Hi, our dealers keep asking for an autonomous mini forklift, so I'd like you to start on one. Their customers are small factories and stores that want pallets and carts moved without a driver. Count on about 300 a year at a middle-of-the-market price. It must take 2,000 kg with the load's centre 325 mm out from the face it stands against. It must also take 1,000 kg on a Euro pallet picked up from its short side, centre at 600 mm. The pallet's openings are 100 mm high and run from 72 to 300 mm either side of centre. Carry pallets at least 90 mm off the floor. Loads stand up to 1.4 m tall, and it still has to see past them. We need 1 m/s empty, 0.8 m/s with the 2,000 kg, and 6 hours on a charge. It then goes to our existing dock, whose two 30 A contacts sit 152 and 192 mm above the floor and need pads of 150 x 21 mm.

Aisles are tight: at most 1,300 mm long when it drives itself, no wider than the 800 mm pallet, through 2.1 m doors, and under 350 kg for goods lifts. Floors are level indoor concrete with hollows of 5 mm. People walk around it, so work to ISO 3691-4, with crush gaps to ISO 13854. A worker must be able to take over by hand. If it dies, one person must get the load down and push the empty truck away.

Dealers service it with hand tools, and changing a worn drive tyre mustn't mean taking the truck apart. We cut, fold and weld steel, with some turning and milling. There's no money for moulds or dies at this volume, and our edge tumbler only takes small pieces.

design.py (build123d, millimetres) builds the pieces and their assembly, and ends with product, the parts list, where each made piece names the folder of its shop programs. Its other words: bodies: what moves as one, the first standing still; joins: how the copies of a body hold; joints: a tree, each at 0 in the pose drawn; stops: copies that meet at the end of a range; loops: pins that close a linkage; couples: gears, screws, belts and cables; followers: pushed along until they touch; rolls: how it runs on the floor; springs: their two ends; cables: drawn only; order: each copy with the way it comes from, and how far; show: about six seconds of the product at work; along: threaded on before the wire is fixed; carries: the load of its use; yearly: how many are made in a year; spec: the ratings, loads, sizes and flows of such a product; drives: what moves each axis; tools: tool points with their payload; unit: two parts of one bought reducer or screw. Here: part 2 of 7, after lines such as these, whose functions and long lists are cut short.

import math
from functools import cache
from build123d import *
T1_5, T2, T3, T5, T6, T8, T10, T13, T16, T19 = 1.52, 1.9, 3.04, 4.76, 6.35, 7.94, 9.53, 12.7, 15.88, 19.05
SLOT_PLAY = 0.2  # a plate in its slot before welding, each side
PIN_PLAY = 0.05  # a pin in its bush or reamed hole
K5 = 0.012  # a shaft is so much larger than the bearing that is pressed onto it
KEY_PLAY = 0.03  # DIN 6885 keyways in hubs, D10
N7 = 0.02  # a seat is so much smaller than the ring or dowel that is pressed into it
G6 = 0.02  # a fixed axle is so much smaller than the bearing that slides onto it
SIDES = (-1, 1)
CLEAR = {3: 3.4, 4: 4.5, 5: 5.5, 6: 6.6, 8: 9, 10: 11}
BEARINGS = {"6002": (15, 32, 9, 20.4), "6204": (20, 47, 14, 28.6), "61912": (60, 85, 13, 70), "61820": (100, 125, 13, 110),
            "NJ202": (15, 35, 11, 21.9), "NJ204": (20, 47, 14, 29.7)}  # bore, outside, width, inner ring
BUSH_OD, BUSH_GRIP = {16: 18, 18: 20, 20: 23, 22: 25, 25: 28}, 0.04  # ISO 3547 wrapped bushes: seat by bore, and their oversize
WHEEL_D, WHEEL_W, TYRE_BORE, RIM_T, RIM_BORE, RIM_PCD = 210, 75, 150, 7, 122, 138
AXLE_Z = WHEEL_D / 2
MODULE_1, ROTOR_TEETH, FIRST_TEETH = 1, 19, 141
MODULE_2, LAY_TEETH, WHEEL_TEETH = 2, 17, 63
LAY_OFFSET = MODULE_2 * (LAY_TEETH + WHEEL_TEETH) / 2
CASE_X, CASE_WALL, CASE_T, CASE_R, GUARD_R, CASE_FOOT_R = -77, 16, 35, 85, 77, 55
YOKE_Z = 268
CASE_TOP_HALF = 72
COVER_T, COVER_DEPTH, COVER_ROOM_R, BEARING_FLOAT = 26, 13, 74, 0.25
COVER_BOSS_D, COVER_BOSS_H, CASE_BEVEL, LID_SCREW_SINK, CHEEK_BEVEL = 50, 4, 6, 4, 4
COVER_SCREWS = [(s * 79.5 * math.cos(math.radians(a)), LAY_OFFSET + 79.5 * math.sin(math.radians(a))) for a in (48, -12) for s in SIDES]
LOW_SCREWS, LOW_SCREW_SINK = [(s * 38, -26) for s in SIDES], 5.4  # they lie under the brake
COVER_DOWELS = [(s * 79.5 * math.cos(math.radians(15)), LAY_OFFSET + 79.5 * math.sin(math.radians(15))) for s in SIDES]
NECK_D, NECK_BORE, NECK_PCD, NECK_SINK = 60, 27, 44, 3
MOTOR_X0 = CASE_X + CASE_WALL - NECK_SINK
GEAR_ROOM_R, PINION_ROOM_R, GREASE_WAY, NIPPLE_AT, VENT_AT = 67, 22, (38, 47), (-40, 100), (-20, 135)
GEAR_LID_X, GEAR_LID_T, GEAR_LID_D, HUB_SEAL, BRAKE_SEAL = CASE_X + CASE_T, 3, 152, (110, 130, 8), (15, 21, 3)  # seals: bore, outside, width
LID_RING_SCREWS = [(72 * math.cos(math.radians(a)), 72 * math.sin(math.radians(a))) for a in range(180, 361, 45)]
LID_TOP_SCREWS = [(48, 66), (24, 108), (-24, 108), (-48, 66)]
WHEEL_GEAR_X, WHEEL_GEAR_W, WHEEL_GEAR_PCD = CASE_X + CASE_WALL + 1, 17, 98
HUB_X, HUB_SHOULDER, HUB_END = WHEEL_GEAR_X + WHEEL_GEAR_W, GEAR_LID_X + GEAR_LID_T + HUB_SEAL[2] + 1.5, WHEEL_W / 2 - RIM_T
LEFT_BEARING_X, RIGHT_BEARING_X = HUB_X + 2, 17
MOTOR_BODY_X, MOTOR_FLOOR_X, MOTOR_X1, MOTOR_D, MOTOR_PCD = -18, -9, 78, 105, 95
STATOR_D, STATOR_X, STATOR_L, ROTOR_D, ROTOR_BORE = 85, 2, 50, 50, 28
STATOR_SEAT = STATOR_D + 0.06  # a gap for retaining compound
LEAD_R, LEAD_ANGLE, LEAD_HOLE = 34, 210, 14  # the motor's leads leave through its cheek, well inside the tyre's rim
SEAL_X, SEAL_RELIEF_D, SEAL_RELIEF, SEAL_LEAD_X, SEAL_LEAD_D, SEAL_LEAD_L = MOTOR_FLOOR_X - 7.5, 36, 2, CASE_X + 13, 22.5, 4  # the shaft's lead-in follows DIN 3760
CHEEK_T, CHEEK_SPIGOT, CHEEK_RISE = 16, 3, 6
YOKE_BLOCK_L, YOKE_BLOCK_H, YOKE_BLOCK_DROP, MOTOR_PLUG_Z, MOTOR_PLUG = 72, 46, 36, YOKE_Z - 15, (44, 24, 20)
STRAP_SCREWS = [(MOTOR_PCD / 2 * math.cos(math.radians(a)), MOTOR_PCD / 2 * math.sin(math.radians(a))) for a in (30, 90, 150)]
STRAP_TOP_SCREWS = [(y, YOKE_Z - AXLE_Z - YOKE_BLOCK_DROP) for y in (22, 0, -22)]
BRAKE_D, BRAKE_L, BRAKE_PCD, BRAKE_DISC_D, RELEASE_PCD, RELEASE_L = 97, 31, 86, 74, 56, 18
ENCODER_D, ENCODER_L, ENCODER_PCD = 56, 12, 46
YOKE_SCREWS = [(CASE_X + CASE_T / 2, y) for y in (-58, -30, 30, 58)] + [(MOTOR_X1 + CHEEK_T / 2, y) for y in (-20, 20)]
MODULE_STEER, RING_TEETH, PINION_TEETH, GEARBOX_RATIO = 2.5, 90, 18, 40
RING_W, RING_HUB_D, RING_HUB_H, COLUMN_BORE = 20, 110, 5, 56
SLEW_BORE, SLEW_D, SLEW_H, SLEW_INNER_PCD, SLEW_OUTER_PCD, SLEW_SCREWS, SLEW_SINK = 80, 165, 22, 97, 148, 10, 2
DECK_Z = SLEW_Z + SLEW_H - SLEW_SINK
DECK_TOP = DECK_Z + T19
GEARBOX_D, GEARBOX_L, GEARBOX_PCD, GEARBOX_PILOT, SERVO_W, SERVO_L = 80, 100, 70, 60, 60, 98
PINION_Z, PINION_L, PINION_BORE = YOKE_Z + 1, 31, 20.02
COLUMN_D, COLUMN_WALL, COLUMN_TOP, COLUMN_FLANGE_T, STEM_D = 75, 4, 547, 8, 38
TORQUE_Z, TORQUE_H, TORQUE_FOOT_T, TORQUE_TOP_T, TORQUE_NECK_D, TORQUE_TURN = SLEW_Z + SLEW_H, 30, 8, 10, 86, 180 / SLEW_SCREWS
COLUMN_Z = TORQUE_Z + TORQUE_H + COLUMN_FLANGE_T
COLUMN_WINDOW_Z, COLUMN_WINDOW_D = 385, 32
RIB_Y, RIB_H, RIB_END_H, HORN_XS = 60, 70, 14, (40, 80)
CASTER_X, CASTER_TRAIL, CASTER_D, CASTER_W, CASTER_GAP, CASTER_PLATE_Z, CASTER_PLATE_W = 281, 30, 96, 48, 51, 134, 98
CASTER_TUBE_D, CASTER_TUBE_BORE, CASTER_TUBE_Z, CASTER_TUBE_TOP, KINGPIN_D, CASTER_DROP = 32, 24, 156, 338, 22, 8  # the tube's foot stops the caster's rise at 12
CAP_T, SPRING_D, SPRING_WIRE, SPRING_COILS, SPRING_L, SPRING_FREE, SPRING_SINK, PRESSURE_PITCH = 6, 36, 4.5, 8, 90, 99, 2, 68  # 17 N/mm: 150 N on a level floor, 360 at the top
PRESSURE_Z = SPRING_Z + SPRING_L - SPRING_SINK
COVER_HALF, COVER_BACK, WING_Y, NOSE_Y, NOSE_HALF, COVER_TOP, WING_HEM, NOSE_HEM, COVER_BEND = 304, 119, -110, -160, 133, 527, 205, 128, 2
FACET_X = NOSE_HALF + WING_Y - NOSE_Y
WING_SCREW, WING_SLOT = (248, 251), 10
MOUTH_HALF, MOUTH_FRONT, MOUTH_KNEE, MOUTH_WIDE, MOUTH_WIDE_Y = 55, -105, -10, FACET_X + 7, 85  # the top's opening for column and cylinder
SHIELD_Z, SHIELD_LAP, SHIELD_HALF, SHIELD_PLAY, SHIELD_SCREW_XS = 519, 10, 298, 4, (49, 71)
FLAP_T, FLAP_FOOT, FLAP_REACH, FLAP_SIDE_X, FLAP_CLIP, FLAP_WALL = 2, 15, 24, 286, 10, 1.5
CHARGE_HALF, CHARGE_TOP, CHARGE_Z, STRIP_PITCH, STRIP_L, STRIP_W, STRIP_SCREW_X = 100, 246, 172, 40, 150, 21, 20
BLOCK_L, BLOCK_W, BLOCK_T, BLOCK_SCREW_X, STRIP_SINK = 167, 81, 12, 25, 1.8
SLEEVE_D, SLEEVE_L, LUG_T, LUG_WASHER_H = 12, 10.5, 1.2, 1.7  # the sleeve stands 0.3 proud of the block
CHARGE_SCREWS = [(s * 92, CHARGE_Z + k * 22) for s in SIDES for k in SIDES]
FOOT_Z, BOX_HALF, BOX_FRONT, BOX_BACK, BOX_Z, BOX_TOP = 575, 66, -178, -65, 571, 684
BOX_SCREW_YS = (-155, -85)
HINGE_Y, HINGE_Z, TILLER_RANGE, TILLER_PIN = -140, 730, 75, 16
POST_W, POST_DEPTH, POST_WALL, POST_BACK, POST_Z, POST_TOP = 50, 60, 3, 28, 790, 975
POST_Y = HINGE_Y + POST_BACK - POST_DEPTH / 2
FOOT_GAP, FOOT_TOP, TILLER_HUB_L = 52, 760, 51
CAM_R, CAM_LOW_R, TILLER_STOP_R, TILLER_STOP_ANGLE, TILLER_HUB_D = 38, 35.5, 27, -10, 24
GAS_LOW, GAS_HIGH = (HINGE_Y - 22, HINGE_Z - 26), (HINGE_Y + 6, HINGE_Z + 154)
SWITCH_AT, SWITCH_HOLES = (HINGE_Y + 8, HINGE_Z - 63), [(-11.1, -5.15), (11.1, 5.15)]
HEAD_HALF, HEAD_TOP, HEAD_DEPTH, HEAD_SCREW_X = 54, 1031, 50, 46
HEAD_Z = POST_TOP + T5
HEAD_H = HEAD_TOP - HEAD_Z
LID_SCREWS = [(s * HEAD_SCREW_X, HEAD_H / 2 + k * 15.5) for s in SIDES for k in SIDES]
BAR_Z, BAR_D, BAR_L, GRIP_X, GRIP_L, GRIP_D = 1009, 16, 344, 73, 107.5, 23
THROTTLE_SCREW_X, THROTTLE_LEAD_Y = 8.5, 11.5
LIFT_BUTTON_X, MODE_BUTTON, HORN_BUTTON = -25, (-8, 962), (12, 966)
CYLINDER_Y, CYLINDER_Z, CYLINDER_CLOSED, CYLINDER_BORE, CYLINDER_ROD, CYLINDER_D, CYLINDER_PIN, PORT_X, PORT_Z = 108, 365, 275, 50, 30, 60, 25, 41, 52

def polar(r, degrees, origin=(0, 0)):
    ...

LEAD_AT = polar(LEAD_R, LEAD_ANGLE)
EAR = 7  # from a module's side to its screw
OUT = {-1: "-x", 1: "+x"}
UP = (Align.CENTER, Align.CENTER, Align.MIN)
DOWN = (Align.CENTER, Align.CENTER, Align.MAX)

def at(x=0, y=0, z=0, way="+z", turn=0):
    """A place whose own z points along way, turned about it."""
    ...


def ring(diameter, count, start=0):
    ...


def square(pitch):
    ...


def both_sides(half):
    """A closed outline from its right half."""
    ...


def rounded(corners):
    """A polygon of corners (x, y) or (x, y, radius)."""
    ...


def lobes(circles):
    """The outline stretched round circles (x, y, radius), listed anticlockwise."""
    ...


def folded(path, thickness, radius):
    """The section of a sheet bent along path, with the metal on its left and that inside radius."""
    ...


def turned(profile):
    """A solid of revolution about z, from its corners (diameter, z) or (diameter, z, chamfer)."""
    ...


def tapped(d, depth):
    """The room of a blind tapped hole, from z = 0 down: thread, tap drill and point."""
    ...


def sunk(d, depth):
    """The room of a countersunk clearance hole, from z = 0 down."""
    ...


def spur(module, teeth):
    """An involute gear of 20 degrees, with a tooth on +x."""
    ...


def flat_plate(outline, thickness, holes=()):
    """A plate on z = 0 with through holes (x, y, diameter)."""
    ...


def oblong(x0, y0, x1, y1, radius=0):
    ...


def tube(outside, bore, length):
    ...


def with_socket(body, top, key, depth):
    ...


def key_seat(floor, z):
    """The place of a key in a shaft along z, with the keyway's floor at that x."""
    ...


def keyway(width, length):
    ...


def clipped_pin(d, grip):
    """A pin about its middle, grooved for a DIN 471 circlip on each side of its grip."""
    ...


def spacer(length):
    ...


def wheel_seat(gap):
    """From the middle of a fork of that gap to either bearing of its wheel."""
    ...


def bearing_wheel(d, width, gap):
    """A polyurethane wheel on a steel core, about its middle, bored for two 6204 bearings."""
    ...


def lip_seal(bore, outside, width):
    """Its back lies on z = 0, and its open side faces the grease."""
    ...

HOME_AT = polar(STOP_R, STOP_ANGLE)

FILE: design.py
def make_cable_sleeve(hole, length):
    """A rubber liner, squeezed into a hole in a thick or curved wall."""
    return turned([(hole - 3.6, 0), (hole + 0.4, 0, 0.6), (hole + 0.4, length, 0.6), (hole - 3.6, length)])


# ---------------------------------------------------------------- casters, about the kingpin's axis

def make_caster_plate():
    """It narrows toward its trailing end, which swings past the tower."""
    half = CASTER_PLATE_W / 2
    return flat_plate(rounded(both_sides([(half, -26, 8), (half, 12, 20), (38, CASTER_TRAIL + 16, 5)])), T10, [(0, 0, KINGPIN_D + SLOT_PLAY)])


def make_caster_cheek():
    top = CASTER_PLATE_Z - CASTER_D / 2
    with BuildPart() as cheek:
        extrude(lobes([(0, 0, 11), (12, top, 0), (-CASTER_TRAIL - 20, top, 0)]), T10)
        with Locations((0, 0, T10)):
            add(sunk(8, T10), mode=Mode.SUBTRACT)
    return cheek.part


def make_caster_cheek_mirrored():
    with BuildPart() as cheek:
        add(mirror(make_caster_cheek(), Plane.YZ, mode=Mode.PRIVATE))
    return cheek.part


def make_kingpin():
    length = CASTER_TUBE_TOP + CASTER_DROP - CASTER_PLATE_Z - 4
    with BuildPart() as pin:
        add(turned([(0, 0), (KINGPIN_D - PIN_PLAY, 0, 0.5), (KINGPIN_D - PIN_PLAY, length, 0.6), (0, length)]))
        with Locations((0, 0, length)):
            add(tapped(8, 15), mode=Mode.SUBTRACT)
    return pin.part


def make_spring_cap():
    spigot = SPRING_D - 2 * SPRING_WIRE - 2
    return turned([(CLEAR[8], 0), (SPRING_D + 1, 0, 0.5), (SPRING_D + 1, CAP_T), (spigot, CAP_T), (spigot, CAP_T + 3, 0.8), (CLEAR[8], CAP_T + 3)])


def make_caster_spring():
    return tube(SPRING_D, SPRING_D - 2 * SPRING_WIRE, SPRING_L)


def make_pressure_plate():
    with BuildPart() as plate:
        add(flat_plate(oblong(-20, -PRESSURE_PITCH / 2 - 12, 20, PRESSURE_PITCH / 2 + 12, 10), T8, [(0, k * PRESSURE_PITCH / 2, CLEAR[8]) for k in SIDES]))
        Cylinder(SPRING_D / 2 + 0.5, SPRING_SINK, align=UP, mode=Mode.SUBTRACT)
    return plate.part


def make_pressure_sleeve():
    return tube(14, 9, PRESSURE_Z - DECK_TOP)


def make_caster_axle():
    half = CASTER_GAP / 2 - 0.15
    with BuildPart() as axle:
        add(turned([(0, -half), (20 - PIN_PLAY, -half, 0.6), (20 - PIN_PLAY, half, 0.6), (0, half)]))
        with Locations(at(0, 0, half), at(0, 0, -half, "-z")):
            add(tapped(8, 14), mode=Mode.SUBTRACT)
    return axle.part


def make_caster_wheel():
    return bearing_wheel(CASTER_D, CASTER_W, CASTER_GAP)


def make_caster_spacer():
    return spacer(2 * wheel_seat(CASTER_GAP))


# ---------------------------------------------------------------- orange cover and charging contacts

COVER_PATH = [(-COVER_HALF, COVER_BACK), (-COVER_HALF, WING_Y), (-FACET_X, WING_Y), (-NOSE_HALF, NOSE_Y),
              (NOSE_HALF, NOSE_Y), (FACET_X, WING_Y), (COVER_HALF, WING_Y), (COVER_HALF, COVER_BACK)]


def make_drive_cover():
    with BuildPart() as cover:
        extrude(Plane.XY.offset(NOSE_HEM) * folded(COVER_PATH, T2, COVER_BEND), COVER_TOP - T2 - NOSE_HEM)
        for s in SIDES:  # the wings end higher than the nose; the step lies square to the facet
            x, y = FACET_X - 2, WING_Y - 2
            step = [(x + 10, y - 10), (COVER_HALF + 5, y - 10), (COVER_HALF + 5, COVER_BACK + 5), (x - 10, COVER_BACK + 5), (x - 10, y + 10)]
            extrude(rounded([(s * u, v) for u, v in step]), WING_HEM, mode=Mode.SUBTRACT)
        with BuildSketch(Plane.XZ):
            with Locations(*CHARGE_SCREWS):
                Circle(CLEAR[4] / 2)
            with Locations(*[(s * WING_SCREW[0], WING_SCREW[1]) for s in SIDES]):
                SlotOverall(WING_SLOT, CLEAR[4], rotation=90)
            with Locations((0, CHARGE_Z)):
                RectangleRounded(164, 68, 6)
        extrude(amount=-NOSE_Y + 1, mode=Mode.SUBTRACT)
    return cover.part


def make_cover_top():
    """Top and sides stay 25 or more from the lifting wall (ISO 13854); rubber flaps close that gap, and two shields its opening."""
    half = [(NOSE_HALF, NOSE_Y, COVER_BEND + T2), (FACET_X, WING_Y, COVER_BEND), (COVER_HALF, WING_Y, COVER_BEND + T2), (COVER_HALF, COVER_BACK, 2),
            (MOUTH_WIDE, COVER_BACK, 2), (MOUTH_WIDE, MOUTH_WIDE_Y, 20), (MOUTH_HALF, MOUTH_KNEE, 20), (MOUTH_HALF, MOUTH_FRONT, 15)]
    return flat_plate(rounded(both_sides(half)), T2)


def make_finger_shield():
    """One half of the floor under the top's opening. It lies 4 off column and cylinder, so no finger reaches links, gears or cables."""
    lap, front = SHIELD_LAP, MOUTH_FRONT - SHIELD_LAP
    with BuildPart() as shield:
        with BuildSketch():
            add(rounded([(0.25, front), (MOUTH_HALF + lap, front, 10), (MOUTH_HALF + lap, MOUTH_KNEE - lap, 10), (MOUTH_WIDE + lap, MOUTH_WIDE_Y - lap, 10),
                         (SHIELD_HALF, MOUTH_WIDE_Y - lap, 5), (SHIELD_HALF, COVER_BACK, 2), (0.25, COVER_BACK)]))
            Circle(COLUMN_D / 2 + SHIELD_PLAY, mode=Mode.SUBTRACT)
            with Locations((0, CYLINDER_Y - 1)):  # the cylinder leans forward at both ends of its stroke
                Circle(CYLINDER_D / 2 + SHIELD_PLAY, mode=Mode.SUBTRACT)
            with Locations(*[(x, RIB_Y + T16 / 2) for x in SHIELD_SCREW_XS]):
                Circle(CLEAR[5] / 2, mode=Mode.SUBTRACT)
        extrude(amount=T3 / 2, both=True)
    return shield.part


def make_top_flap():
    """Its foot sticks on a shield, and its lip reaches to the lifting wall."""
    with BuildPart() as flap:
        extrude(oblong(CYLINDER_D / 2 + SHIELD_PLAY, COVER_BACK - FLAP_FOOT, SHIELD_HALF, COVER_BACK + FLAP_REACH), FLAP_T / 2, both=True)
    return flap.part


def make_side_flap():
    """About its middle height. It clips over the cover's edge, and its lip reaches to the housing's corner."""
    inner, outer, mouth, back, tip = COVER_HALF - T2, COVER_HALF, COVER_BACK - FLAP_CLIP, COVER_BACK + FLAP_T, COVER_BACK + FLAP_REACH
    with BuildPart() as flap:
        extrude(rounded([(inner - FLAP_WALL, mouth), (inner, mouth), (inner, COVER_BACK), (outer, COVER_BACK), (outer, mouth), (outer + FLAP_WALL, mouth), (outer + FLAP_WALL, back, 2),
                         (FLAP_SIDE_X + FLAP_T, tip), (FLAP_SIDE_X, tip), (inner - FLAP_WALL, back + FLAP_T, 2)]), (SHIELD_Z - WING_HEM) / 2, both=True)
    return flap.part


def make_charge_plate():
    with BuildPart() as plate:
        add(flat_plate(oblong(-CHARGE_HALF, NOSE_HEM, CHARGE_HALF, CHARGE_TOP, 2), T3,
                       [(x, z, CLEAR[4]) for x, z in CHARGE_SCREWS] + [(s * BLOCK_SCREW_X, CHARGE_Z, CLEAR[4]) for s in SIDES]))
        with BuildSketch():
            with Locations(*[(0, CHARGE_Z + k * STRIP_PITCH / 2) for k in SIDES]):
                RectangleRounded(STRIP_L, 26, 5)
        extrude(amount=T3, mode=Mode.SUBTRACT)
    return plate.part


def make_contact_block():
    with BuildPart() as block:
        add(flat_plate(oblong(-BLOCK_L / 2, -BLOCK_W / 2, BLOCK_L / 2, BLOCK_W / 2, 4), BLOCK_T,
                       [(s * STRIP_SCREW_X, k * STRIP_PITCH / 2, SLEEVE_D + 0.5 if s == k else CLEAR[6]) for s in SIDES for k in SIDES]))
        with BuildSketch(Plane.XY.offset(BLOCK_T)):
            with GridLocations(0, STRIP_PITCH, 1, 2):
                RectangleRounded(STRIP_L + 0.5, STRIP_W + 0.5, 3.5)
        extrude(amount=-STRIP_SINK, mode=Mode.SUBTRACT)
        with Locations(*[(s * BLOCK_SCREW_X, 0, BLOCK_T) for s in SIDES]):
            CounterBoreHole(CLEAR[4] / 2, 4, 4.5)
    return block.part


def make_charging_strip():
    with BuildPart() as strip:
        extrude(oblong(-STRIP_L / 2, -STRIP_W / 2, STRIP_L / 2, STRIP_W / 2, 3.5), T5)
        with Locations(*[(s * STRIP_SCREW_X, 0, T5) for s in SIDES]):
            add(sunk(6, T5), mode=Mode.SUBTRACT)
    return strip.part


def make_contact_sleeve():
    """It reaches through the block: strip, sleeve and lug are clamped metal to metal, and the screw carries no current."""
    return turned([(CLEAR[6], 0), (SLEEVE_D, 0, 0.3), (SLEEVE_D, SLEEVE_L, 0.3), (CLEAR[6], SLEEVE_L)])


def make_conical_washer():
    """DIN 6796, pressed from its free height of 2."""
    return turned([(6.4, LUG_WASHER_H - 1.5), (14, 0), (14, 1.5), (6.4, LUG_WASHER_H)])


def make_cable_lug():
    with BuildPart() as lug:
        add(flat_plate(lobes([(0, 0, 6), (12, 0, 4)]), LUG_T, [(0, 0, 6.4)]))
        with Locations(at(11, 0, 4, "+x")):
            Cylinder(4, 14, align=UP)
    return lug.part


# ---------------------------------------------------------------- drive unit; z of each piece runs along the axle

def case_outline(foot_radius):
    top = YOKE_Z - AXLE_Z
    return lobes([(0, 0, foot_radius), (CASE_R - 30, LAY_OFFSET - 12, 30), (CASE_R - 30, LAY_OFFSET + 30, 30), (CASE_TOP_HALF - 8, top - 8, 8),
                  (8 - CASE_TOP_HALF, top - 8, 8), (30 - CASE_R, LAY_OFFSET + 30, 30), (30 - CASE_R, LAY_OFFSET - 12, 30)])


def bevel_outline():
    """The bevel of the case's lower flange follows this, and so runs out at both sides."""
    return lobes([(0, 0, GUARD_R), (2 * CASE_R, 2 * CASE_R, 20), (-2 * CASE_R, 2 * CASE_R, 20)])


def make_gear_case():
    flange = Plane.XY.offset(CASE_WALL - 3)
    with BuildPart() as case:
        extrude(flange * bevel_outline(), CASE_T)
        chamfer(case.edges().group_by(Axis.Z)[0], CASE_BEVEL)
        extrude(case_outline(GUARD_R), CASE_T, mode=Mode.INTERSECT)
        extrude(case_outline(CASE_FOOT_R), CASE_WALL - 3)
        with BuildSketch(Plane.XY.offset(CASE_WALL)):  # room of the second stage
            add(lobes([(0, 0, GEAR_ROOM_R), (0, LAY_OFFSET, PINION_ROOM_R)]))
        extrude(amount=CASE_T, mode=Mode.SUBTRACT)
        with Locations((0, 0, CASE_WALL)):
            CounterBoreHole(NECK_BORE / 2, NECK_D / 2 + 0.02, NECK_SINK)
        with Locations(at(0, LAY_OFFSET, 0, "-z")):
            CounterBoreHole(41 / 2, BEARINGS["NJ204"][1] / 2, BEARINGS["NJ204"][2])  # H7: the layshaft's pinion passes, and its bearing slides in to the shoulder
        with Locations(*[at(x, y, 0, "-z") for x, y in ring(NECK_PCD, 6)]):
            add(sunk(6, CASE_WALL), mode=Mode.SUBTRACT)
        with Locations(*[at(x, y, 0, "-z") for x, y in COVER_SCREWS + LOW_SCREWS]):
            add(tapped(5, 11), mode=Mode.SUBTRACT)
        with Locations(*[at(x, y, 0, "-z") for x, y in COVER_DOWELS]):
            Hole((5 - N7) / 2, 10)
        with Locations(GREASE_WAY):
            Hole(6)  # both stages share one fill; it opens onto the wheel gear's teeth
        with Locations(*[at(x, y, CASE_WALL - 3, "-z") for x, y in LID_RING_SCREWS]):
            CounterBoreHole(CLEAR[4] / 2, 4, LID_SCREW_SINK)  # the screws' heads sink into the flange's outer face
        with Locations(*[(x, y, CASE_T) for x, y in LID_TOP_SCREWS]):
            add(tapped(4, 11), mode=Mode.SUBTRACT)
        with Locations(*[at(y, YOKE_Z - AXLE_Z, x - CASE_X, "+y") for x, y in YOKE_SCREWS if x < 0]):
            add(tapped(8, 21), mode=Mode.SUBTRACT)
    return case.part


def make_gear_cover():
    """Its joint face lies on z = 0, and its outside at -z."""
    with BuildPart() as cover:
        extrude(case_outline(CASE_FOOT_R), -COVER_T)
        with Locations((0, LAY_OFFSET, -COVER_T)):
            Cylinder(COVER_BOSS_D / 2, COVER_BOSS_H, align=DOWN)
        extrude(lobes([(0, 0, 22), (0, LAY_OFFSET, COVER_ROOM_R)]), -COVER_DEPTH, mode=Mode.SUBTRACT)
        for y, (_, outside, width, _) in ((0, BEARINGS["6002"]), (LAY_OFFSET, BEARINGS["NJ202"])):
            with Locations((0, y, 0)):
                CounterBoreHole(outside / 2 - 4, outside / 2, COVER_DEPTH + width + BEARING_FLOAT, COVER_DEPTH + width + 1)
        Hole(BRAKE_SEAL[1] / 2)
        with Locations(NIPPLE_AT, VENT_AT):
            Hole(3)
        with Locations(*COVER_SCREWS):
            Hole(CLEAR[5] / 2)
        with Locations(*[at(x, y, -COVER_T, "-z") for x, y in LOW_SCREWS]):
            CounterBoreHole(CLEAR[5] / 2, 4.75, LOW_SCREW_SINK)
        with Locations(*COVER_DOWELS):
            Hole((5 + N7) / 2, 11)
        with Locations(*[at(x, y, -COVER_T, "-z") for x, y in ring(BRAKE_PCD, 3, 270)]):
            add(tapped(4, 9.5), mode=Mode.SUBTRACT)
    return cover.part


def make_gear_lid():
    """It closes the second stage toward the wheel, and its ring holds the hub's seal."""
    bore, seat, width = HUB_SEAL
    with BuildPart() as lid:
        extrude(lobes([(0, 0, GUARD_R), *[(x, y, 8) for x, y in LID_TOP_SCREWS]]), GEAR_LID_T)
        Cylinder(GEAR_LID_D / 2, GEAR_LID_T + width, align=UP)
        with Locations((0, 0, GEAR_LID_T + width)):
            CounterBoreHole(bore / 2 + 5, seat / 2, width)
        with Locations(*LID_RING_SCREWS):
            Hole(2)
        with Locations(*[(x, y, GEAR_LID_T) for x, y in LID_TOP_SCREWS]):
            add(sunk(4, GEAR_LID_T), mode=Mode.SUBTRACT)
    return lid.part


def make_motor_housing():
    """The fixed axle of the wheel; z is the product's x. The left bearing is clamped, and the right one floats."""
    shoulder = LEFT_BEARING_X + BEARINGS["61912"][2]
    with BuildPart() as housing:
        add(turned([(NECK_BORE, MOTOR_X0, 0.5), (NECK_D - G6, MOTOR_X0, 0.8), (NECK_D - G6, shoulder), (67, shoulder), (67, MOTOR_BODY_X), (99, MOTOR_BODY_X, 1),
                    (99, RIGHT_BEARING_X - 2), (100 - G6, RIGHT_BEARING_X - 1), (100 - G6, HUB_END), (MOTOR_D, HUB_END), (MOTOR_D, MOTOR_X1, 0.5), (STATOR_SEAT, MOTOR_X1, 0.8),
                    (STATOR_SEAT, STATOR_X), (STATOR_D - 4, STATOR_X), (STATOR_D - 4, MOTOR_FLOOR_X), (40, MOTOR_FLOOR_X, 0.5), (40, SEAL_X), (SEAL_RELIEF_D, SEAL_X),
                    (SEAL_RELIEF_D, SEAL_X - SEAL_RELIEF), (NECK_BORE, SEAL_X - SEAL_RELIEF)]))
        with Locations(*[at(x, y, MOTOR_X0, "-z") for x, y in ring(NECK_PCD, 6)]):
            add(tapped(6, 14), mode=Mode.SUBTRACT)
        with Locations(*[(x, y, MOTOR_X1) for x, y in ring(MOTOR_PCD, 6)]):
            add(tapped(5, 11), mode=Mode.SUBTRACT)
    return housing.part


def make_motor_cheek():
    """The tyre's rim passes over it, and over the leads that leave its face."""
    radius, bearing = MOTOR_D / 2 + 0.5, BEARINGS["6002"]
    with BuildPart() as cheek:
        extrude(lobes([(0, 0, radius), (0, CHEEK_RISE, radius)]), CHEEK_T)
        chamfer(cheek.edges().group_by(Axis.Z)[-1], CHEEK_BEVEL)
        Cylinder(STATOR_SEAT / 2 - 0.07, CHEEK_SPIGOT, align=DOWN)
        with Locations(at(0, 0, -CHEEK_SPIGOT, "-z")):
            CounterBoreHole(12, bearing[1] / 2, CHEEK_SPIGOT + bearing[2])
        with Locations(*[(x, y, CHEEK_T) for x, y in ring(MOTOR_PCD, 6)]):
            CounterBoreHole(CLEAR[5] / 2, 4.5, 5)
        with Locations(*[(x, y, CHEEK_T) for x, y in ring(ENCODER_PCD, 2)]):
            add(tapped(3, 7), mode=Mode.SUBTRACT)
        with Locations(*STRAP_SCREWS):
            Hole(4)
        with Locations(LEAD_AT):
            Hole(LEAD_HOLE / 2)
    return cheek.part


def make_yoke_strap():
    """It hangs the motor's end from the yoke block. With it off and the motor unplugged, the tyre unbolts and comes off in place."""
    corners = [(*STRAP_SCREWS[0], 9), (*STRAP_TOP_SCREWS[0], 11), (*STRAP_TOP_SCREWS[-1], 11), (*STRAP_SCREWS[-1], 9)]
    return flat_plate(lobes(corners), T8, [(x, y, CLEAR[8]) for x, y in STRAP_SCREWS + STRAP_TOP_SCREWS] + [(0, 0, ENCODER_D + 6)])


YOKE_BLOCK_Z = YOKE_Z - YOKE_BLOCK_H / 2
MOTOR_PLUG_SCREWS = [s * (MOTOR_PLUG[0] / 2 + EAR) for s in SIDES]


def make_yoke_block():
    with BuildPart() as block:
        Box(YOKE_BLOCK_L, YOKE_BLOCK_H, CHEEK_T)
        with Locations(*[at(y, YOKE_BLOCK_H / 2, 0, "+y") for x, y in YOKE_SCREWS if x > 0]):
            add(tapped(8, 21), mode=Mode.SUBTRACT)
        with Locations(*[(x, y + AXLE_Z - YOKE_BLOCK_Z) for x, y in STRAP_TOP_SCREWS]):
            Hole(4)
        with Locations(*[at(x, MOTOR_PLUG_Z - YOKE_BLOCK_Z, -CHEEK_T / 2, "-z") for x in MOTOR_PLUG_SCREWS]):
            add(tapped(4, 8), mode=Mode.SUBTRACT)
    return block.part


def make_wheel_hub():
    left, right, pilot = BEARINGS["61912"], BEARINGS["61820"], TYRE_BORE - PIN_PLAY
    with BuildPart() as hub:
        add(turned([(left[1] - N7, HUB_X, 0.5), (HUB_SEAL[0], HUB_X, 1), (HUB_SEAL[0], HUB_SHOULDER), (pilot, HUB_SHOULDER, 0.5), (pilot, HUB_END, 0.8), (right[1] - N7, HUB_END, 0.5),
                    (right[1] - N7, RIGHT_BEARING_X), (118, RIGHT_BEARING_X), (118, MOTOR_BODY_X - 2), (79, MOTOR_BODY_X - 2), (79, LEFT_BEARING_X + left[2]), (left[1] - N7, LEFT_BEARING_X + left[2])]))
        with Locations(*[at(x, y, HUB_X, "-z") for x, y in ring(WHEEL_GEAR_PCD, 8)]):
            add(tapped(6, 12), mode=Mode.SUBTRACT)
        with Locations(*[(x, y, HUB_END) for x, y in ring(RIM_PCD, 8)]):
            add(tapped(6, 15), mode=Mode.SUBTRACT)
    return hub.part


def make_drive_tyre():
    """Its rim slides onto the hub and is bolted by a flange, so it puts no squeeze on the bearings."""
    half = WHEEL_W / 2
    with BuildPart() as tyre:
        add(turned([(RIM_BORE, HUB_END), (TYRE_BORE, HUB_END), (TYRE_BORE, HUB_SHOULDER, 0.8), (GEAR_LID_D + 4, HUB_SHOULDER), (GEAR_LID_D + 4, -half), (WHEEL_D, -half), (WHEEL_D, half),
                    (172, half), (172, half - 1), (170, half - 1), (170, half), (RIM_BORE, half, 0.5)]))
        fillet(tyre.edges().filter_by(GeomType.CIRCLE).group_by(SortBy.RADIUS)[-1], 4)
        with Locations(*[(x, y, half) for x, y in ring(RIM_PCD, 8)]):
            add(sunk(6, RIM_T), mode=Mode.SUBTRACT)
    return tyre.part


def make_wheel_gear():
    with BuildPart() as gear:
        extrude(spur(MODULE_2, WHEEL_TEETH), WHEEL_GEAR_W)
        with Locations((0, 0, WHEEL_GEAR_W)):
            Cylinder(BEARINGS["61912"][1] / 2 - 0.04, LEFT_BEARING_X - HUB_X, align=UP)  # centres it and holds the bearing
        Hole(39)
        with Locations(*[at(x, y, 0, "-z") for x, y in ring(WHEEL_GEAR_PCD, 8)]):
            CounterBoreHole(CLEAR[6] / 2, 5.5, 7)
    return gear.part


def make_wheel_spacer():
    length = LEFT_BEARING_X - CASE_X - CASE_WALL
    return turned([(NECK_D + 0.2, 0, 0.3), (68, 0, 0.3), (68, length, 0.3), (NECK_D + 0.2, length, 0.3)])


LAY_SEAT, LAY_KEY, BRAKE_SEAT, BRAKE_KEY_X = 17, 12, 14, CASE_X - COVER_T - 14
FIRST_GRIP = 0.035  # the first gear is warmed and shrunk on
FIRST_X = CASE_X - COVER_DEPTH
LAY_END = FIRST_X - BEARINGS["NJ202"][2]

LAY_KEY_SEAT, BRAKE_KEY_SEAT = key_seat(LAY_SEAT / 2 - 3, FIRST_X + COVER_DEPTH / 2), key_seat(BRAKE_SEAT / 2 - 3, BRAKE_KEY_X)
ROTOR_X0, ROTOR_X1 = CASE_X - COVER_T - 24, MOTOR_X1 + CHEEK_T + 10


def make_layshaft():
    """At the brake's 74 N m its roller bearings carry 7.7 and 3.9 kN, of static ratings of 22.8 and 10.2. Their inner ribs face the first gear, and locate it both ways.
    Bearings and gear go on under the press, with the pinion's end on the anvil; the whole then slides into the case."""
    journal = CASE_X + BEARINGS["NJ204"][2]
    with BuildPart() as shaft:
        add(turned([(0, LAY_END), (15 + K5, LAY_END, 0.5), (15 + K5, FIRST_X), (LAY_SEAT, FIRST_X, 0.3), (LAY_SEAT, CASE_X), (20 + K5, CASE_X, 0.5), (20 + K5, journal),
                    (26, journal), (26, WHEEL_GEAR_X), (0, WHEEL_GEAR_X)]))
        extrude(Plane.XY.offset(WHEEL_GEAR_X) * spur(MODULE_2, LAY_TEETH), WHEEL_GEAR_W)
        with Locations(LAY_KEY_SEAT):
            add(keyway(5, LAY_KEY), mode=Mode.SUBTRACT)
    return shaft.part


def make_first_gear():
    with BuildPart() as gear:
        extrude(Plane.XY.offset(1.5) * spur(MODULE_1, FIRST_TEETH), COVER_DEPTH - 3)
        add(turned([(0, 0), (20, 0), (20, 1.5), (27, 1.5), (27, COVER_DEPTH), (0, COVER_DEPTH)]))
        Hole((LAY_SEAT - FIRST_GRIP) / 2)
        Box(LAY_SEAT / 2 + 2.3, 5 + KEY_PLAY, COVER_DEPTH, align=(Align.MIN, Align.CENTER, Align.MIN), mode=Mode.SUBTRACT)
    return gear.part


def make_rotor_shaft():
    teeth_to, seat_end, journal_end = CASE_X - 0.5, STATOR_X + STATOR_L, MOTOR_X1 + BEARINGS["6002"][2]
    with BuildPart() as shaft:
        add(turned([(0, ROTOR_X0), (BRAKE_SEAT, ROTOR_X0, 0.5), (BRAKE_SEAT, FIRST_X - 15), (15 + K5, FIRST_X - 13.5), (15 + K5, FIRST_X), (16, FIRST_X), (16, SEAL_LEAD_X), (SEAL_LEAD_D, SEAL_LEAD_X),
                    (25, SEAL_LEAD_X + SEAL_LEAD_L), (25, STATOR_X - 2), (ROTOR_BORE - 0.04, STATOR_X - 2, 0.5), (ROTOR_BORE - 0.04, seat_end), (32, seat_end), (32, seat_end + 6), (20, seat_end + 12), (20, MOTOR_X1),
                    (15 + K5, MOTOR_X1), (15 + K5, journal_end + 1, 0.3), (9.97, journal_end + 1), (9.97, ROTOR_X1, 0.5), (0, ROTOR_X1)]))
        extrude(Plane.XY.offset(FIRST_X) * spur(MODULE_1, ROTOR_TEETH), teeth_to - FIRST_X)
        with Locations(BRAKE_KEY_SEAT):
            add(keyway(5, LAY_KEY), mode=Mode.SUBTRACT)
    return shaft.part


def make_stator():
    with BuildPart() as stator:
        add(tube(STATOR_D, ROTOR_D + 1.2, STATOR_L))
        with PolarLocations(ROTOR_D / 2 + 1, 12):
            Box(4, 2.5, STATOR_L, align=UP, mode=Mode.SUBTRACT)  # slot mouths
    return stator.part


def make_end_winding():
    with BuildPart() as winding:
        with BuildSketch():
            with PolarLocations(33, 12, 15):
                RectangleRounded(12, 12.5, 3)
            Circle(37)
            Circle(29, mode=Mode.SUBTRACT)
        extrude(amount=7)
    return winding.part


def make_rotor():
    with BuildPart() as rotor:
        add(tube(ROTOR_D, ROTOR_BORE, STATOR_L))
        with PolarLocations(ROTOR_D / 2, 10):
            Box(6, 2, STATOR_L, align=UP, mode=Mode.SUBTRACT)  # between the magnets
    return rotor.part


def make_shaft_seal():
    return lip_seal(25, 40, 7)


def make_hub_seal():
    return lip_seal(*HUB_SEAL)


def make_brake_seal():
    return lip_seal(*BRAKE_SEAL)


def make_brake_body():
    with BuildPart() as brake:
        add(turned([(26, 0), (BRAKE_D, 0), (BRAKE_D, 5), (BRAKE_D - 2, 5), (BRAKE_D - 2, 11), (BRAKE_D, 11), (BRAKE_D, BRAKE_L, 2), (26, BRAKE_L), (26, 11.4),
                    (BRAKE_DISC_D + 1, 11.4), (BRAKE_DISC_D + 1, 5), (26, 5)]))
        with Locations(*[(x, y, BRAKE_L) for x, y in ring(BRAKE_PCD, 3, 270)]):
            CounterBoreHole(CLEAR[4] / 2, 4, 4)
        with Locations(*[(x, y, BRAKE_L) for x, y in ring(RELEASE_PCD, 2, 90)]):
            Hole(2.5, RELEASE_L)
    return brake.part


def make_release_screw():
    """Turned in with a spanner of 8, the two draw the armature off the disc, and a dead truck can be pushed."""
    with BuildPart() as screw:
        with BuildSketch():
            RegularPolygon(4, 6, major_radius=False)
        extrude(amount=3.5)
        Cylinder(2.5, RELEASE_L - 2, align=DOWN)
    return screw.part


def make_brake_disc():
    with BuildPart() as disc:
        add(turned([(BRAKE_SEAT, 4), (24, 4), (24, 5.2), (BRAKE_DISC_D, 5.2), (BRAKE_DISC_D, 11.2), (24, 11.2), (24, 22), (BRAKE_SEAT, 22)]))
        Box(BRAKE_SEAT / 2 + 2.3, 5, BRAKE_L, align=(Align.MIN, Align.CENTER, Align.MIN), mode=Mode.SUBTRACT)
    return disc.part


def make_encoder_case():
    with BuildPart() as case:
        add(turned([(12, 0), (ENCODER_D, 0), (ENCODER_D, ENCODER_L, 2), (0, ENCODER_L), (0, 10.5), (33, 10.5), (33, 1.5), (12, 1.5)]))
        with Locations(*[(x, y, ENCODER_L) for x, y in ring(ENCODER_PCD, 2)]):
            CounterBoreHole(CLEAR[3] / 2, 3, 5)
    return case.part


def make_encoder_disc():
    return turned([(10, 2), (32, 2), (32, 4), (16, 4), (16, 10), (10, 10)])


# ---------------------------------------------------------------- steering

def make_ring_gear():
    top = RING_W + RING_HUB_H
    with BuildPart() as gear:
        extrude(spur(MODULE_STEER, RING_TEETH), RING_W)
        add(turned([(0, RING_W), (RING_HUB_D, RING_W), (RING_HUB_D, top), (SLEW_BORE - 0.04, top), (SLEW_BORE - 0.04, top + 5, 0.8), (0, top + 5)]))
        Hole(COLUMN_BORE / 2)
        with Locations(*[(x, y, RING_W) for x, y in YOKE_SCREWS]):
            CounterBoreHole(CLEAR[8] / 2, 7, 8.5)
        with Locations(*[(x, y, top) for x, y in ring(SLEW_INNER_PCD, SLEW_SCREWS, TORQUE_TURN)]):
            add(tapped(5, 13), mode=Mode.SUBTRACT)
        with Locations((*HOME_AT, RING_W)):
            Hole(5)
    return gear.part


def make_slew_inner_ring():
    with BuildPart() as inner:
        add(turned([(SLEW_BORE, 0, 0.6), (115, 0), (115, 5), (120, 5), (114, SLEW_H / 2), (120, SLEW_H - 5), (115, SLEW_H - 5), (115, SLEW_H), (SLEW_BORE, SLEW_H, 0.6)]))
        with Locations(*ring(SLEW_INNER_PCD, SLEW_SCREWS, TORQUE_TURN)):
            Hole(CLEAR[5] / 2)
    return inner.part


def make_slew_outer_ring():
    with BuildPart() as outer:
        add(turned([(115.4, 0), (SLEW_D, 0, 0.6), (SLEW_D, SLEW_H, 0.6), (115.4, SLEW_H), (115.4, SLEW_H - 4.8), (120.4, SLEW_H - 4.8), (130, SLEW_H / 2), (120.4, 4.8), (115.4, 4.8)]))
        with Locations(*[at(x, y, 0, "-z") for x, y in ring(SLEW_OUTER_PCD, SLEW_SCREWS)]):
            CounterBoreHole(CLEAR[5] / 2, 4.75, 5.4)
    return outer.part


PINION_SET_Z = PINION_L - 5.5
PINION_KEY_SEAT, SERVO_KEY_SEAT = key_seat(6.5, PINION_Z + 13 - DECK_Z), key_seat(4, -18)


def make_steering_pinion():
    with BuildPart() as pinion:
        extrude(spur(MODULE_STEER, PINION_TEETH), RING_W)
        add(turned([(0, RING_W), (36, RING_W), (36, PINION_L, 0.5), (0, PINION_L)]))
        Hole(PINION_BORE / 2)
        Box(12.8, 6 + KEY_PLAY, PINION_L, align=(Align.MIN, Align.CENTER, Align.MIN), mode=Mode.SUBTRACT)
        with Locations(at(0, 0, PINION_SET_Z, "-x")):
            Cylinder(3, 20, align=UP, mode=Mode.SUBTRACT)
    return pinion.part


def make_gearbox_housing():
    """Its output face lies on z = 0."""
    with BuildPart() as housing:
        add(turned([(25.2, -3), (GEARBOX_PILOT, -3, 0.5), (GEARBOX_PILOT, 0), (GEARBOX_D, 0, 0.5), (GEARBOX_D, GEARBOX_L - 22), (70, GEARBOX_L - 20), (70, GEARBOX_L - 8), (0, GEARBOX_L - 8), (0, GEARBOX_L - 9),
                    (24.2, GEARBOX_L - 9), (24.2, 62), (62.4, 62), (62.4, 21.8), (25.2, 21.8)]))
        extrude(Plane.XY.offset(GEARBOX_L - 8) * oblong(-40, -40, 40, 40, 14), 8)
        with Locations((0, 0, GEARBOX_L)):
            CounterBoreHole(10, 25, 3.5, 12)
        with Locations((0, 0, GEARBOX_L - 4.9)):
            Cylinder(12.1, 6, align=DOWN, mode=Mode.SUBTRACT)
        with Locations(*[at(x, y, 0, "-z") for x, y in ring(GEARBOX_PCD, 4)]):
            Hole(3, 13)
        with Locations(*[(x, y, GEARBOX_L) for x, y in ring(70, 4, 45)]):
            Hole(2, 10)
    return housing.part


def make_gearbox_output():
    with BuildPart() as output:
        add(turned([(0, PINION_Z + 1 - DECK_Z), (20, PINION_Z + 1 - DECK_Z, 0.6), (20, PINION_Z + PINION_L - DECK_Z), (25, PINION_Z + PINION_L - DECK_Z), (25, 22), (62, 22), (62, 61.8), (0, 61.8)]))
        with Locations(PINION_KEY_SEAT):
            add(keyway(6, 20), mode=Mode.SUBTRACT)
    return output.part


def make_gearbox_input():
    with BuildPart() as sleeve:
        add(turned([(0, 62.2), (24, 62.2), (24, GEARBOX_L - 5), (14, GEARBOX_L - 5), (14, 71), (0, 71)]))
        with Locations((0, 0, 71)):
            Box(9.3, 5, 25, align=(Align.MIN, Align.CENTER, Align.MIN), mode=Mode.SUBTRACT)
    return sleeve.part


def make_servo_case():
    with BuildPart() as case:
        extrude(oblong(-SERVO_W / 2, -SERVO_W / 2, SERVO_W / 2, SERVO_W / 2, 4), 7)
        with BuildSketch(Plane.XY.offset(7)):
            RectangleRounded(SERVO_W, SERVO_W, 4)
            with Locations(*square(SERVO_W - 8)):
                RectangleRounded(16, 16, 4, mode=Mode.SUBTRACT)
        extrude(amount=SERVO_L - 7)
        Cylinder(24.98, 3, align=DOWN)
        with Locations((0, -SERVO_W / 2 - 5, 55), (0, -SERVO_W / 2 - 5, 83)):
            Box(22, 10, 18)  # power and encoder sockets
        with Locations(at(0, 0, -3, "-z")):
            Hole(7.1, 12)
        with Locations((0, 0, 9)):
            Cylinder(15.2, 60, align=UP, mode=Mode.SUBTRACT)
        with Locations(*[(x, y, 7) for x, y in ring(70, 4, 45)]):
            Hole(CLEAR[4] / 2, 7)
    return case.part


def make_servo_rotor():
    with BuildPart() as rotor:
        add(turned([(0, -29), (14, -29, 0.5), (14, 9.2), (30, 9.2), (30, 68.8), (0, 68.8)]))
        with Locations(SERVO_KEY_SEAT):
            add(keyway(5, 16), mode=Mode.SUBTRACT)
    return rotor.part


def threaded_sensor(d, length):
    """A barrel sensor, threaded all along, with its face on z = 0 and its plug above."""
    return turned([(0, 0), (d, 0, 0.5), (d, length), (d - 4, length), (d - 4, length + 8, 0.5), (0, length + 8)])


def make_home_sensor():
    return threaded_sensor(12, 45)


def make_torque_sensor():
    """It carries the column and reads the hand's effort on the tiller, which the servo then multiplies."""
    top = TORQUE_H - TORQUE_TOP_T
    with BuildPart() as sensor:
        add(turned([(COLUMN_BORE, -5, 1), (SLEW_BORE - 0.04, -5, 0.8), (SLEW_BORE - 0.04, 0), (RING_HUB_D, 0), (RING_HUB_D, TORQUE_FOOT_T), (TORQUE_NECK_D, TORQUE_FOOT_T), (TORQUE_NECK_D, top),
                    (RING_HUB_D, top), (RING_HUB_D, TORQUE_H, 0.5), (SLEW_BORE, TORQUE_H, 0.5), (SLEW_BORE, TORQUE_H - 6), (COLUMN_BORE, TORQUE_H - 6)]))
        with Locations(*[(x, y, TORQUE_H) for x, y in ring(SLEW_INNER_PCD, SLEW_SCREWS, TORQUE_TURN)]):
            CounterBoreHole(CLEAR[5] / 2, 4.75, TORQUE_H - TORQUE_FOOT_T)
        with Locations(*[(x, y, TORQUE_H) for x, y in ring(SLEW_INNER_PCD, SLEW_SCREWS)]):
            Hole(2.5, TORQUE_TOP_T)
    return sensor.part


def make_column_flange():
    pilot = COLUMN_D - 2 * COLUMN_WALL - 0.4
    with BuildPart() as flange:
        add(turned([(COLUMN_BORE, -5, 1), (SLEW_BORE - 0.04, -5, 0.8), (SLEW_BORE - 0.04, 0), (RING_HUB_D, 0), (RING_HUB_D, COLUMN_FLANGE_T, 0.5), (pilot, COLUMN_FLANGE_T),
                    (pilot, COLUMN_FLANGE_T + 4, 0.8), (COLUMN_BORE, COLUMN_FLANGE_T + 4, 1)]))
        with Locations(*ring(SLEW_INNER_PCD, SLEW_SCREWS)):
            Hole(CLEAR[5] / 2)
    return flange.part


def make_column_tube():
    with BuildPart() as column:
        add(tube(COLUMN_D, COLUMN_D - 2 * COLUMN_WALL, COLUMN_TOP - T10 - COLUMN_Z))
        with Locations(at(0, 0, COLUMN_WINDOW_Z - COLUMN_Z, "-y")):
            Cylinder(COLUMN_WINDOW_D / 2, COLUMN_D, align=UP, mode=Mode.SUBTRACT)
    return column.part


def make_column_cap():
    return tube(COLUMN_D, STEM_D + 2 * SLOT_PLAY, T10)


def make_column_stem():
    return tube(STEM_D, STEM_D - 8, FOOT_Z + T10 + 6 - COLUMN_TOP + T10)


# ---------------------------------------------------------------- tiller

FOOT_HALF = BOX_HALF - T1_5 - 0.1
TILLER_GRIP = FOOT_GAP + 2 * T6
TILLER_STOP = polar(TILLER_STOP_R, TILLER_STOP_ANGLE, (HINGE_Y, HINGE_Z))


def make_foot_plate():
    """It narrows behind the box: at full lock both stay 25 from the cylinder and the spines (ISO 13854)."""
    with BuildPart() as plate:
        add(flat_plate(rounded(both_sides([(FOOT_HALF, BOX_FRONT + 8, 6), (FOOT_HALF, BOX_BACK - 3, 6), (52, -20, 10), (40, -10, 10), (40, 11, 6), (31, 18, 4), (20, 32, 10)])), T10, [(0, 0, STEM_D + 2 * SLOT_PLAY)]))
        with Locations(*[(x, y, T10) for x, y in ring(SLEW_INNER_PCD, SLEW_SCREWS) if y < -1]):
            Hole(5.5)  # a driver reaches the column's screws through these
        with Locations(*[at(s * FOOT_HALF, y, T10 / 2, OUT[s]) for s in SIDES for y in BOX_SCREW_YS]):
            add(tapped(4, 9), mode=Mode.SUBTRACT)
    return plate.part


def make_foot_cheek():
    """The switch's holes are a size larger, so that it can be set to its cam. A notch lets the gas spring's screw in."""
    foot = FOOT_Z + T10
    holes = [(HINGE_Y, HINGE_Z, TILLER_PIN), (*TILLER_STOP, 8 - N7), (*GAS_LOW, 12)] + [(SWITCH_AT[0] + y, SWITCH_AT[1] + z, CLEAR[4]) for y, z in SWITCH_HOLES]
    return flat_plate(rounded([(HINGE_Y - 21, foot), (HINGE_Y + 45, foot), (HINGE_Y + 41, FOOT_TOP, 18), (HINGE_Y - 21, FOOT_TOP, 18)]), T6, holes)


def make_strut_lug():
    foot = FOOT_Z + T10
    return flat_plate(lobes([(*GAS_LOW, 9), (GAS_LOW[0] - 6, foot, 0), (GAS_LOW[0] + 24, foot, 0)]), T6, [(*GAS_LOW, 5)])


def make_tiller_box():
    with BuildPart() as box:
        extrude(Plane.XY.offset(BOX_Z) * folded([(-BOX_HALF, BOX_BACK), (-BOX_HALF, BOX_FRONT), (BOX_HALF, BOX_FRONT), (BOX_HALF, BOX_BACK)], T1_5, T1_5), BOX_TOP - T1_5 - BOX_Z)
        with Locations(*[at(0, y, FOOT_Z + T10 / 2, "+x") for y in BOX_SCREW_YS]):
            Cylinder(CLEAR[4] / 2, 3 * BOX_HALF, mode=Mode.SUBTRACT)
    return box.part


def make_tiller_box_top():
    slot = TILLER_GRIP / 2 + 2
    return flat_plate(rounded(both_sides([(BOX_HALF, BOX_FRONT, 2 * T1_5), (BOX_HALF, BOX_BACK, 2), (slot, BOX_BACK, 2), (slot, BOX_FRONT + 6, 3)])), T1_5)


def make_tiller_cam():
    """About the hinge: its rim works a roller switch, and the ends of its slot are the tiller's stops."""
    front, top = POST_BACK - POST_DEPTH, POST_Z - HINGE_Z
    with BuildPart() as cam:
        with BuildSketch():
            Circle(CAM_R)
            add(rounded([(1 - CAM_R, 0), (POST_BACK, 0), (POST_BACK, top), (front, top), (front, top - 20, 10)]))
            for middle in (270, 270 - TILLER_RANGE + 3):  # upright and right down, both switches open, and the safety relay closes the brake
                with BuildLine():
                    CenterArc((0, 0), CAM_LOW_R, middle - 7, 14)
                    Polyline(polar(CAM_LOW_R, middle + 7), polar(CAM_R + 1, middle + 17), polar(2 * CAM_R, middle), polar(CAM_R + 1, middle - 17), polar(CAM_LOW_R, middle - 7))
                make_face(mode=Mode.SUBTRACT)
            Circle(TILLER_HUB_D / 2 + 0.1, mode=Mode.SUBTRACT)
            SlotArc(CenterArc((0, 0), TILLER_STOP_R, TILLER_STOP_ANGLE, -TILLER_RANGE, mode=Mode.PRIVATE), 8.4, mode=Mode.SUBTRACT)
        extrude(amount=T5)
    return cam.part


def make_tiller_hub():
    half = TILLER_HUB_L / 2
    return turned([(BUSH_OD[TILLER_PIN], -half, 0.4), (TILLER_HUB_D, -half, 0.3), (TILLER_HUB_D, half, 0.3), (BUSH_OD[TILLER_PIN], half, 0.4)])


def make_tiller_post():
    with BuildPart() as post:
        with BuildSketch():
            RectangleRounded(POST_W, POST_DEPTH, 4)
            RectangleRounded(POST_W - 2 * POST_WALL, POST_DEPTH - 2 * POST_WALL, 1, mode=Mode.SUBTRACT)
        extrude(amount=POST_TOP - POST_Z)
        with Locations(at(0, GAS_HIGH[0] - POST_Y, GAS_HIGH[1] - POST_Z, "+x")):
            Cylinder((6 - N7) / 2, 2 * POST_W, mode=Mode.SUBTRACT)
        with Locations(*[at(x, 0, z - POST_Z, "-y") for x, z in (MODE_BUTTON, HORN_BUTTON)]):
            Cylinder(6, POST_DEPTH, align=UP, mode=Mode.SUBTRACT)
    return post.part


def make_post_plate():
    with BuildPart() as plate:
        add(flat_plate(rounded(both_sides([(POST_W / 2 + 2, -POST_DEPTH / 2, 4), (HEAD_HALF, -15, 5), (HEAD_HALF, 15, 5), (POST_W / 2 + 2, POST_DEPTH / 2, 4)])), T5, [(0, 8, 14)]))
        with Locations(*[at(s * HEAD_SCREW_X, 0, 0, "-z") for s in SIDES]):
            add(sunk(5, T5), mode=Mode.SUBTRACT)
    return plate.part


def head_outline():
    return rounded(both_sides([(HEAD_HALF, 0, 4), (HEAD_HALF, HEAD_H, 2)]))


def make_tiller_head():
    """Its open front lies on z = 0."""
    bar = (BAR_Z - HEAD_Z, -HEAD_DEPTH / 2)
    with BuildPart() as head:
        extrude(head_outline(), -HEAD_DEPTH)
        extrude(oblong(-39, 6, 39, HEAD_H - 6, 8), 6 - HEAD_DEPTH, mode=Mode.SUBTRACT)
        with Locations(at(0, *bar, "+x")):
            Cylinder(BAR_D / 2 + 0.015, 3 * HEAD_HALF, mode=Mode.SUBTRACT)
        with Locations(at(0, bar[0], bar[1] + THROTTLE_LEAD_Y, "+x")):
            Cylinder(1.6, 3 * HEAD_HALF, mode=Mode.SUBTRACT)
        with Locations(*LID_SCREWS):
            add(tapped(3, 7), mode=Mode.SUBTRACT)
        with Locations(*[at(s * HEAD_SCREW_X, 0, bar[1], "-y") for s in SIDES]):
            add(tapped(5, 13), mode=Mode.SUBTRACT)
        with Locations(*[at(s * HEAD_SCREW_X, bar[0], -HEAD_DEPTH, "-z") for s in SIDES]):
            Hole(2.5, HEAD_DEPTH / 2)
        with Locations(at(0, 0, bar[1] - 8, "-y")):
            Hole(7, 7)
        with Locations(at(LIFT_BUTTON_X, HEAD_H, bar[1], "+y")):
            Hole(6, 7)
    return head.part


def make_head_lid():
    return flat_plate(head_outline(), T2, [(x, y, CLEAR[3]) for x, y in LID_SCREWS])


def make_handle_module():
    return flat_plate(oblong(-25, -7.5, 25, 7.5, 2), 12)


def make_handlebar():
    return tube(BAR_D, 0, BAR_L)


def make_grip():
    with BuildPart() as grip:
        add(turned([(BAR_D - 0.5, 0), (39, 0), (39, 2.5), (GRIP_D, 3.5), (GRIP_D, GRIP_L), (0, GRIP_L), (0, BAR_L / 2 - GRIP_X), (BAR_D - 0.5, BAR_L / 2 - GRIP_X)]))
        fillet(grip.edges().filter_by(GeomType.CIRCLE).group_by(Axis.Z)[-1], 9)
    return grip.part


def make_thumb_throttle():
    with BuildPart() as throttle:
        add(turned([(BAR_D, 0), (22, 0), (22, 4), (29, 6), (29, 11), (23, 13), (23, GRIP_X - HEAD_HALF - 0.5), (BAR_D, GRIP_X - HEAD_HALF - 0.5)]))
        with Locations((0, 16, 8.5)):
            Box(12, 6, 4)  # thumb paddle
        with Locations(at(0, 0, THROTTLE_SCREW_X, "-y")):
            Cylinder(2, BAR_D, align=UP, mode=Mode.SUBTRACT)  # M4 grub screw
    return throttle.part


def make_small_button(d, height):
    return turned([(0, -10), (12, -10, 0.5), (12, 0), (d, 0), (d, height - 2), (d - 3, height - 2), (d - 3, height, 1), (0, height)])


def make_tiller_pin():
    return clipped_pin(TILLER_PIN, TILLER_GRIP)


GAS_LONG, GAS_STROKE, GAS_ROD, GAS_TUBE, GAS_BODY, GAS_PIN, GAS_EYE, GAS_EYE_T, GAS_END = 185, 60, 6, 15, 90, 6.1, 12, 6, 16


def strut_eye(x, way):
    with BuildPart() as eye:  # a flat eye at x, its neck pointing along way
        Cylinder(GAS_EYE / 2, GAS_EYE_T)
        with Locations((way * (GAS_END - 3) / 2, 0, 0)):
            Box(GAS_END - 3, 0.8 * GAS_EYE, GAS_EYE_T)
        with Locations(Location((way * (GAS_END - 1.5), 0, 0), (0, 90, 0))):
            Cylinder(0.45 * GAS_EYE, 3)
        Cylinder(GAS_PIN / 2, GAS_EYE_T, mode=Mode.SUBTRACT)
    return eye.part.moved(Location((x, 0, 0)))


def make_gas_spring_tube():
    with BuildPart() as body:
        with Locations(Location((GAS_END, 0, 0), (0, 90, 0))):
            Cylinder(GAS_TUBE / 2, GAS_BODY, align=UP)
        fillet(body.faces().sort_by(Axis.X)[0].edges(), 0.2 * GAS_TUBE)
        fillet(body.faces().sort_by(Axis.X)[-1].edges(), 0.1 * GAS_TUBE)
        with Locations(Location((GAS_END + GAS_BODY - 0.6 * GAS_TUBE, 0, 0), (0, 90, 0))):
            Torus(GAS_TUBE / 2 + 0.6, 1.2, mode=Mode.SUBTRACT)  # rolled in to hold the rod's guide
        with Locations(Location((GAS_END + GAS_BODY, 0, 0), (0, 90, 0))):
            Cylinder(GAS_ROD / 2 + 0.1, GAS_BODY - 6, align=DOWN, mode=Mode.SUBTRACT)
        add(strut_eye(0, 1))
    return body.part


def make_gas_spring_rod():
    with BuildPart() as rod:
        with Locations(Location((GAS_LONG - GAS_END, 0, 0), (0, 90, 0))):
            Cylinder(GAS_ROD / 2, GAS_LONG - 2 * GAS_END - 8 - GAS_STROKE, align=DOWN)
        add(strut_eye(GAS_LONG, -1))
    return rod.part


def make_strut_spacer():
    return tube(10, 6.2, POST_W / 2 - POST_WALL - 3.2)


def make_shoulder_screw():
    return with_socket(turned([(0, -6), (5, -6, 0.5), (5, 0), (6, 0), (6, 6.5), (10, 6.5), (10, 11, 0.5), (0, 11)]), 11, 3, 2.5)


SWITCH_PIVOT = (10.5, 9.5)
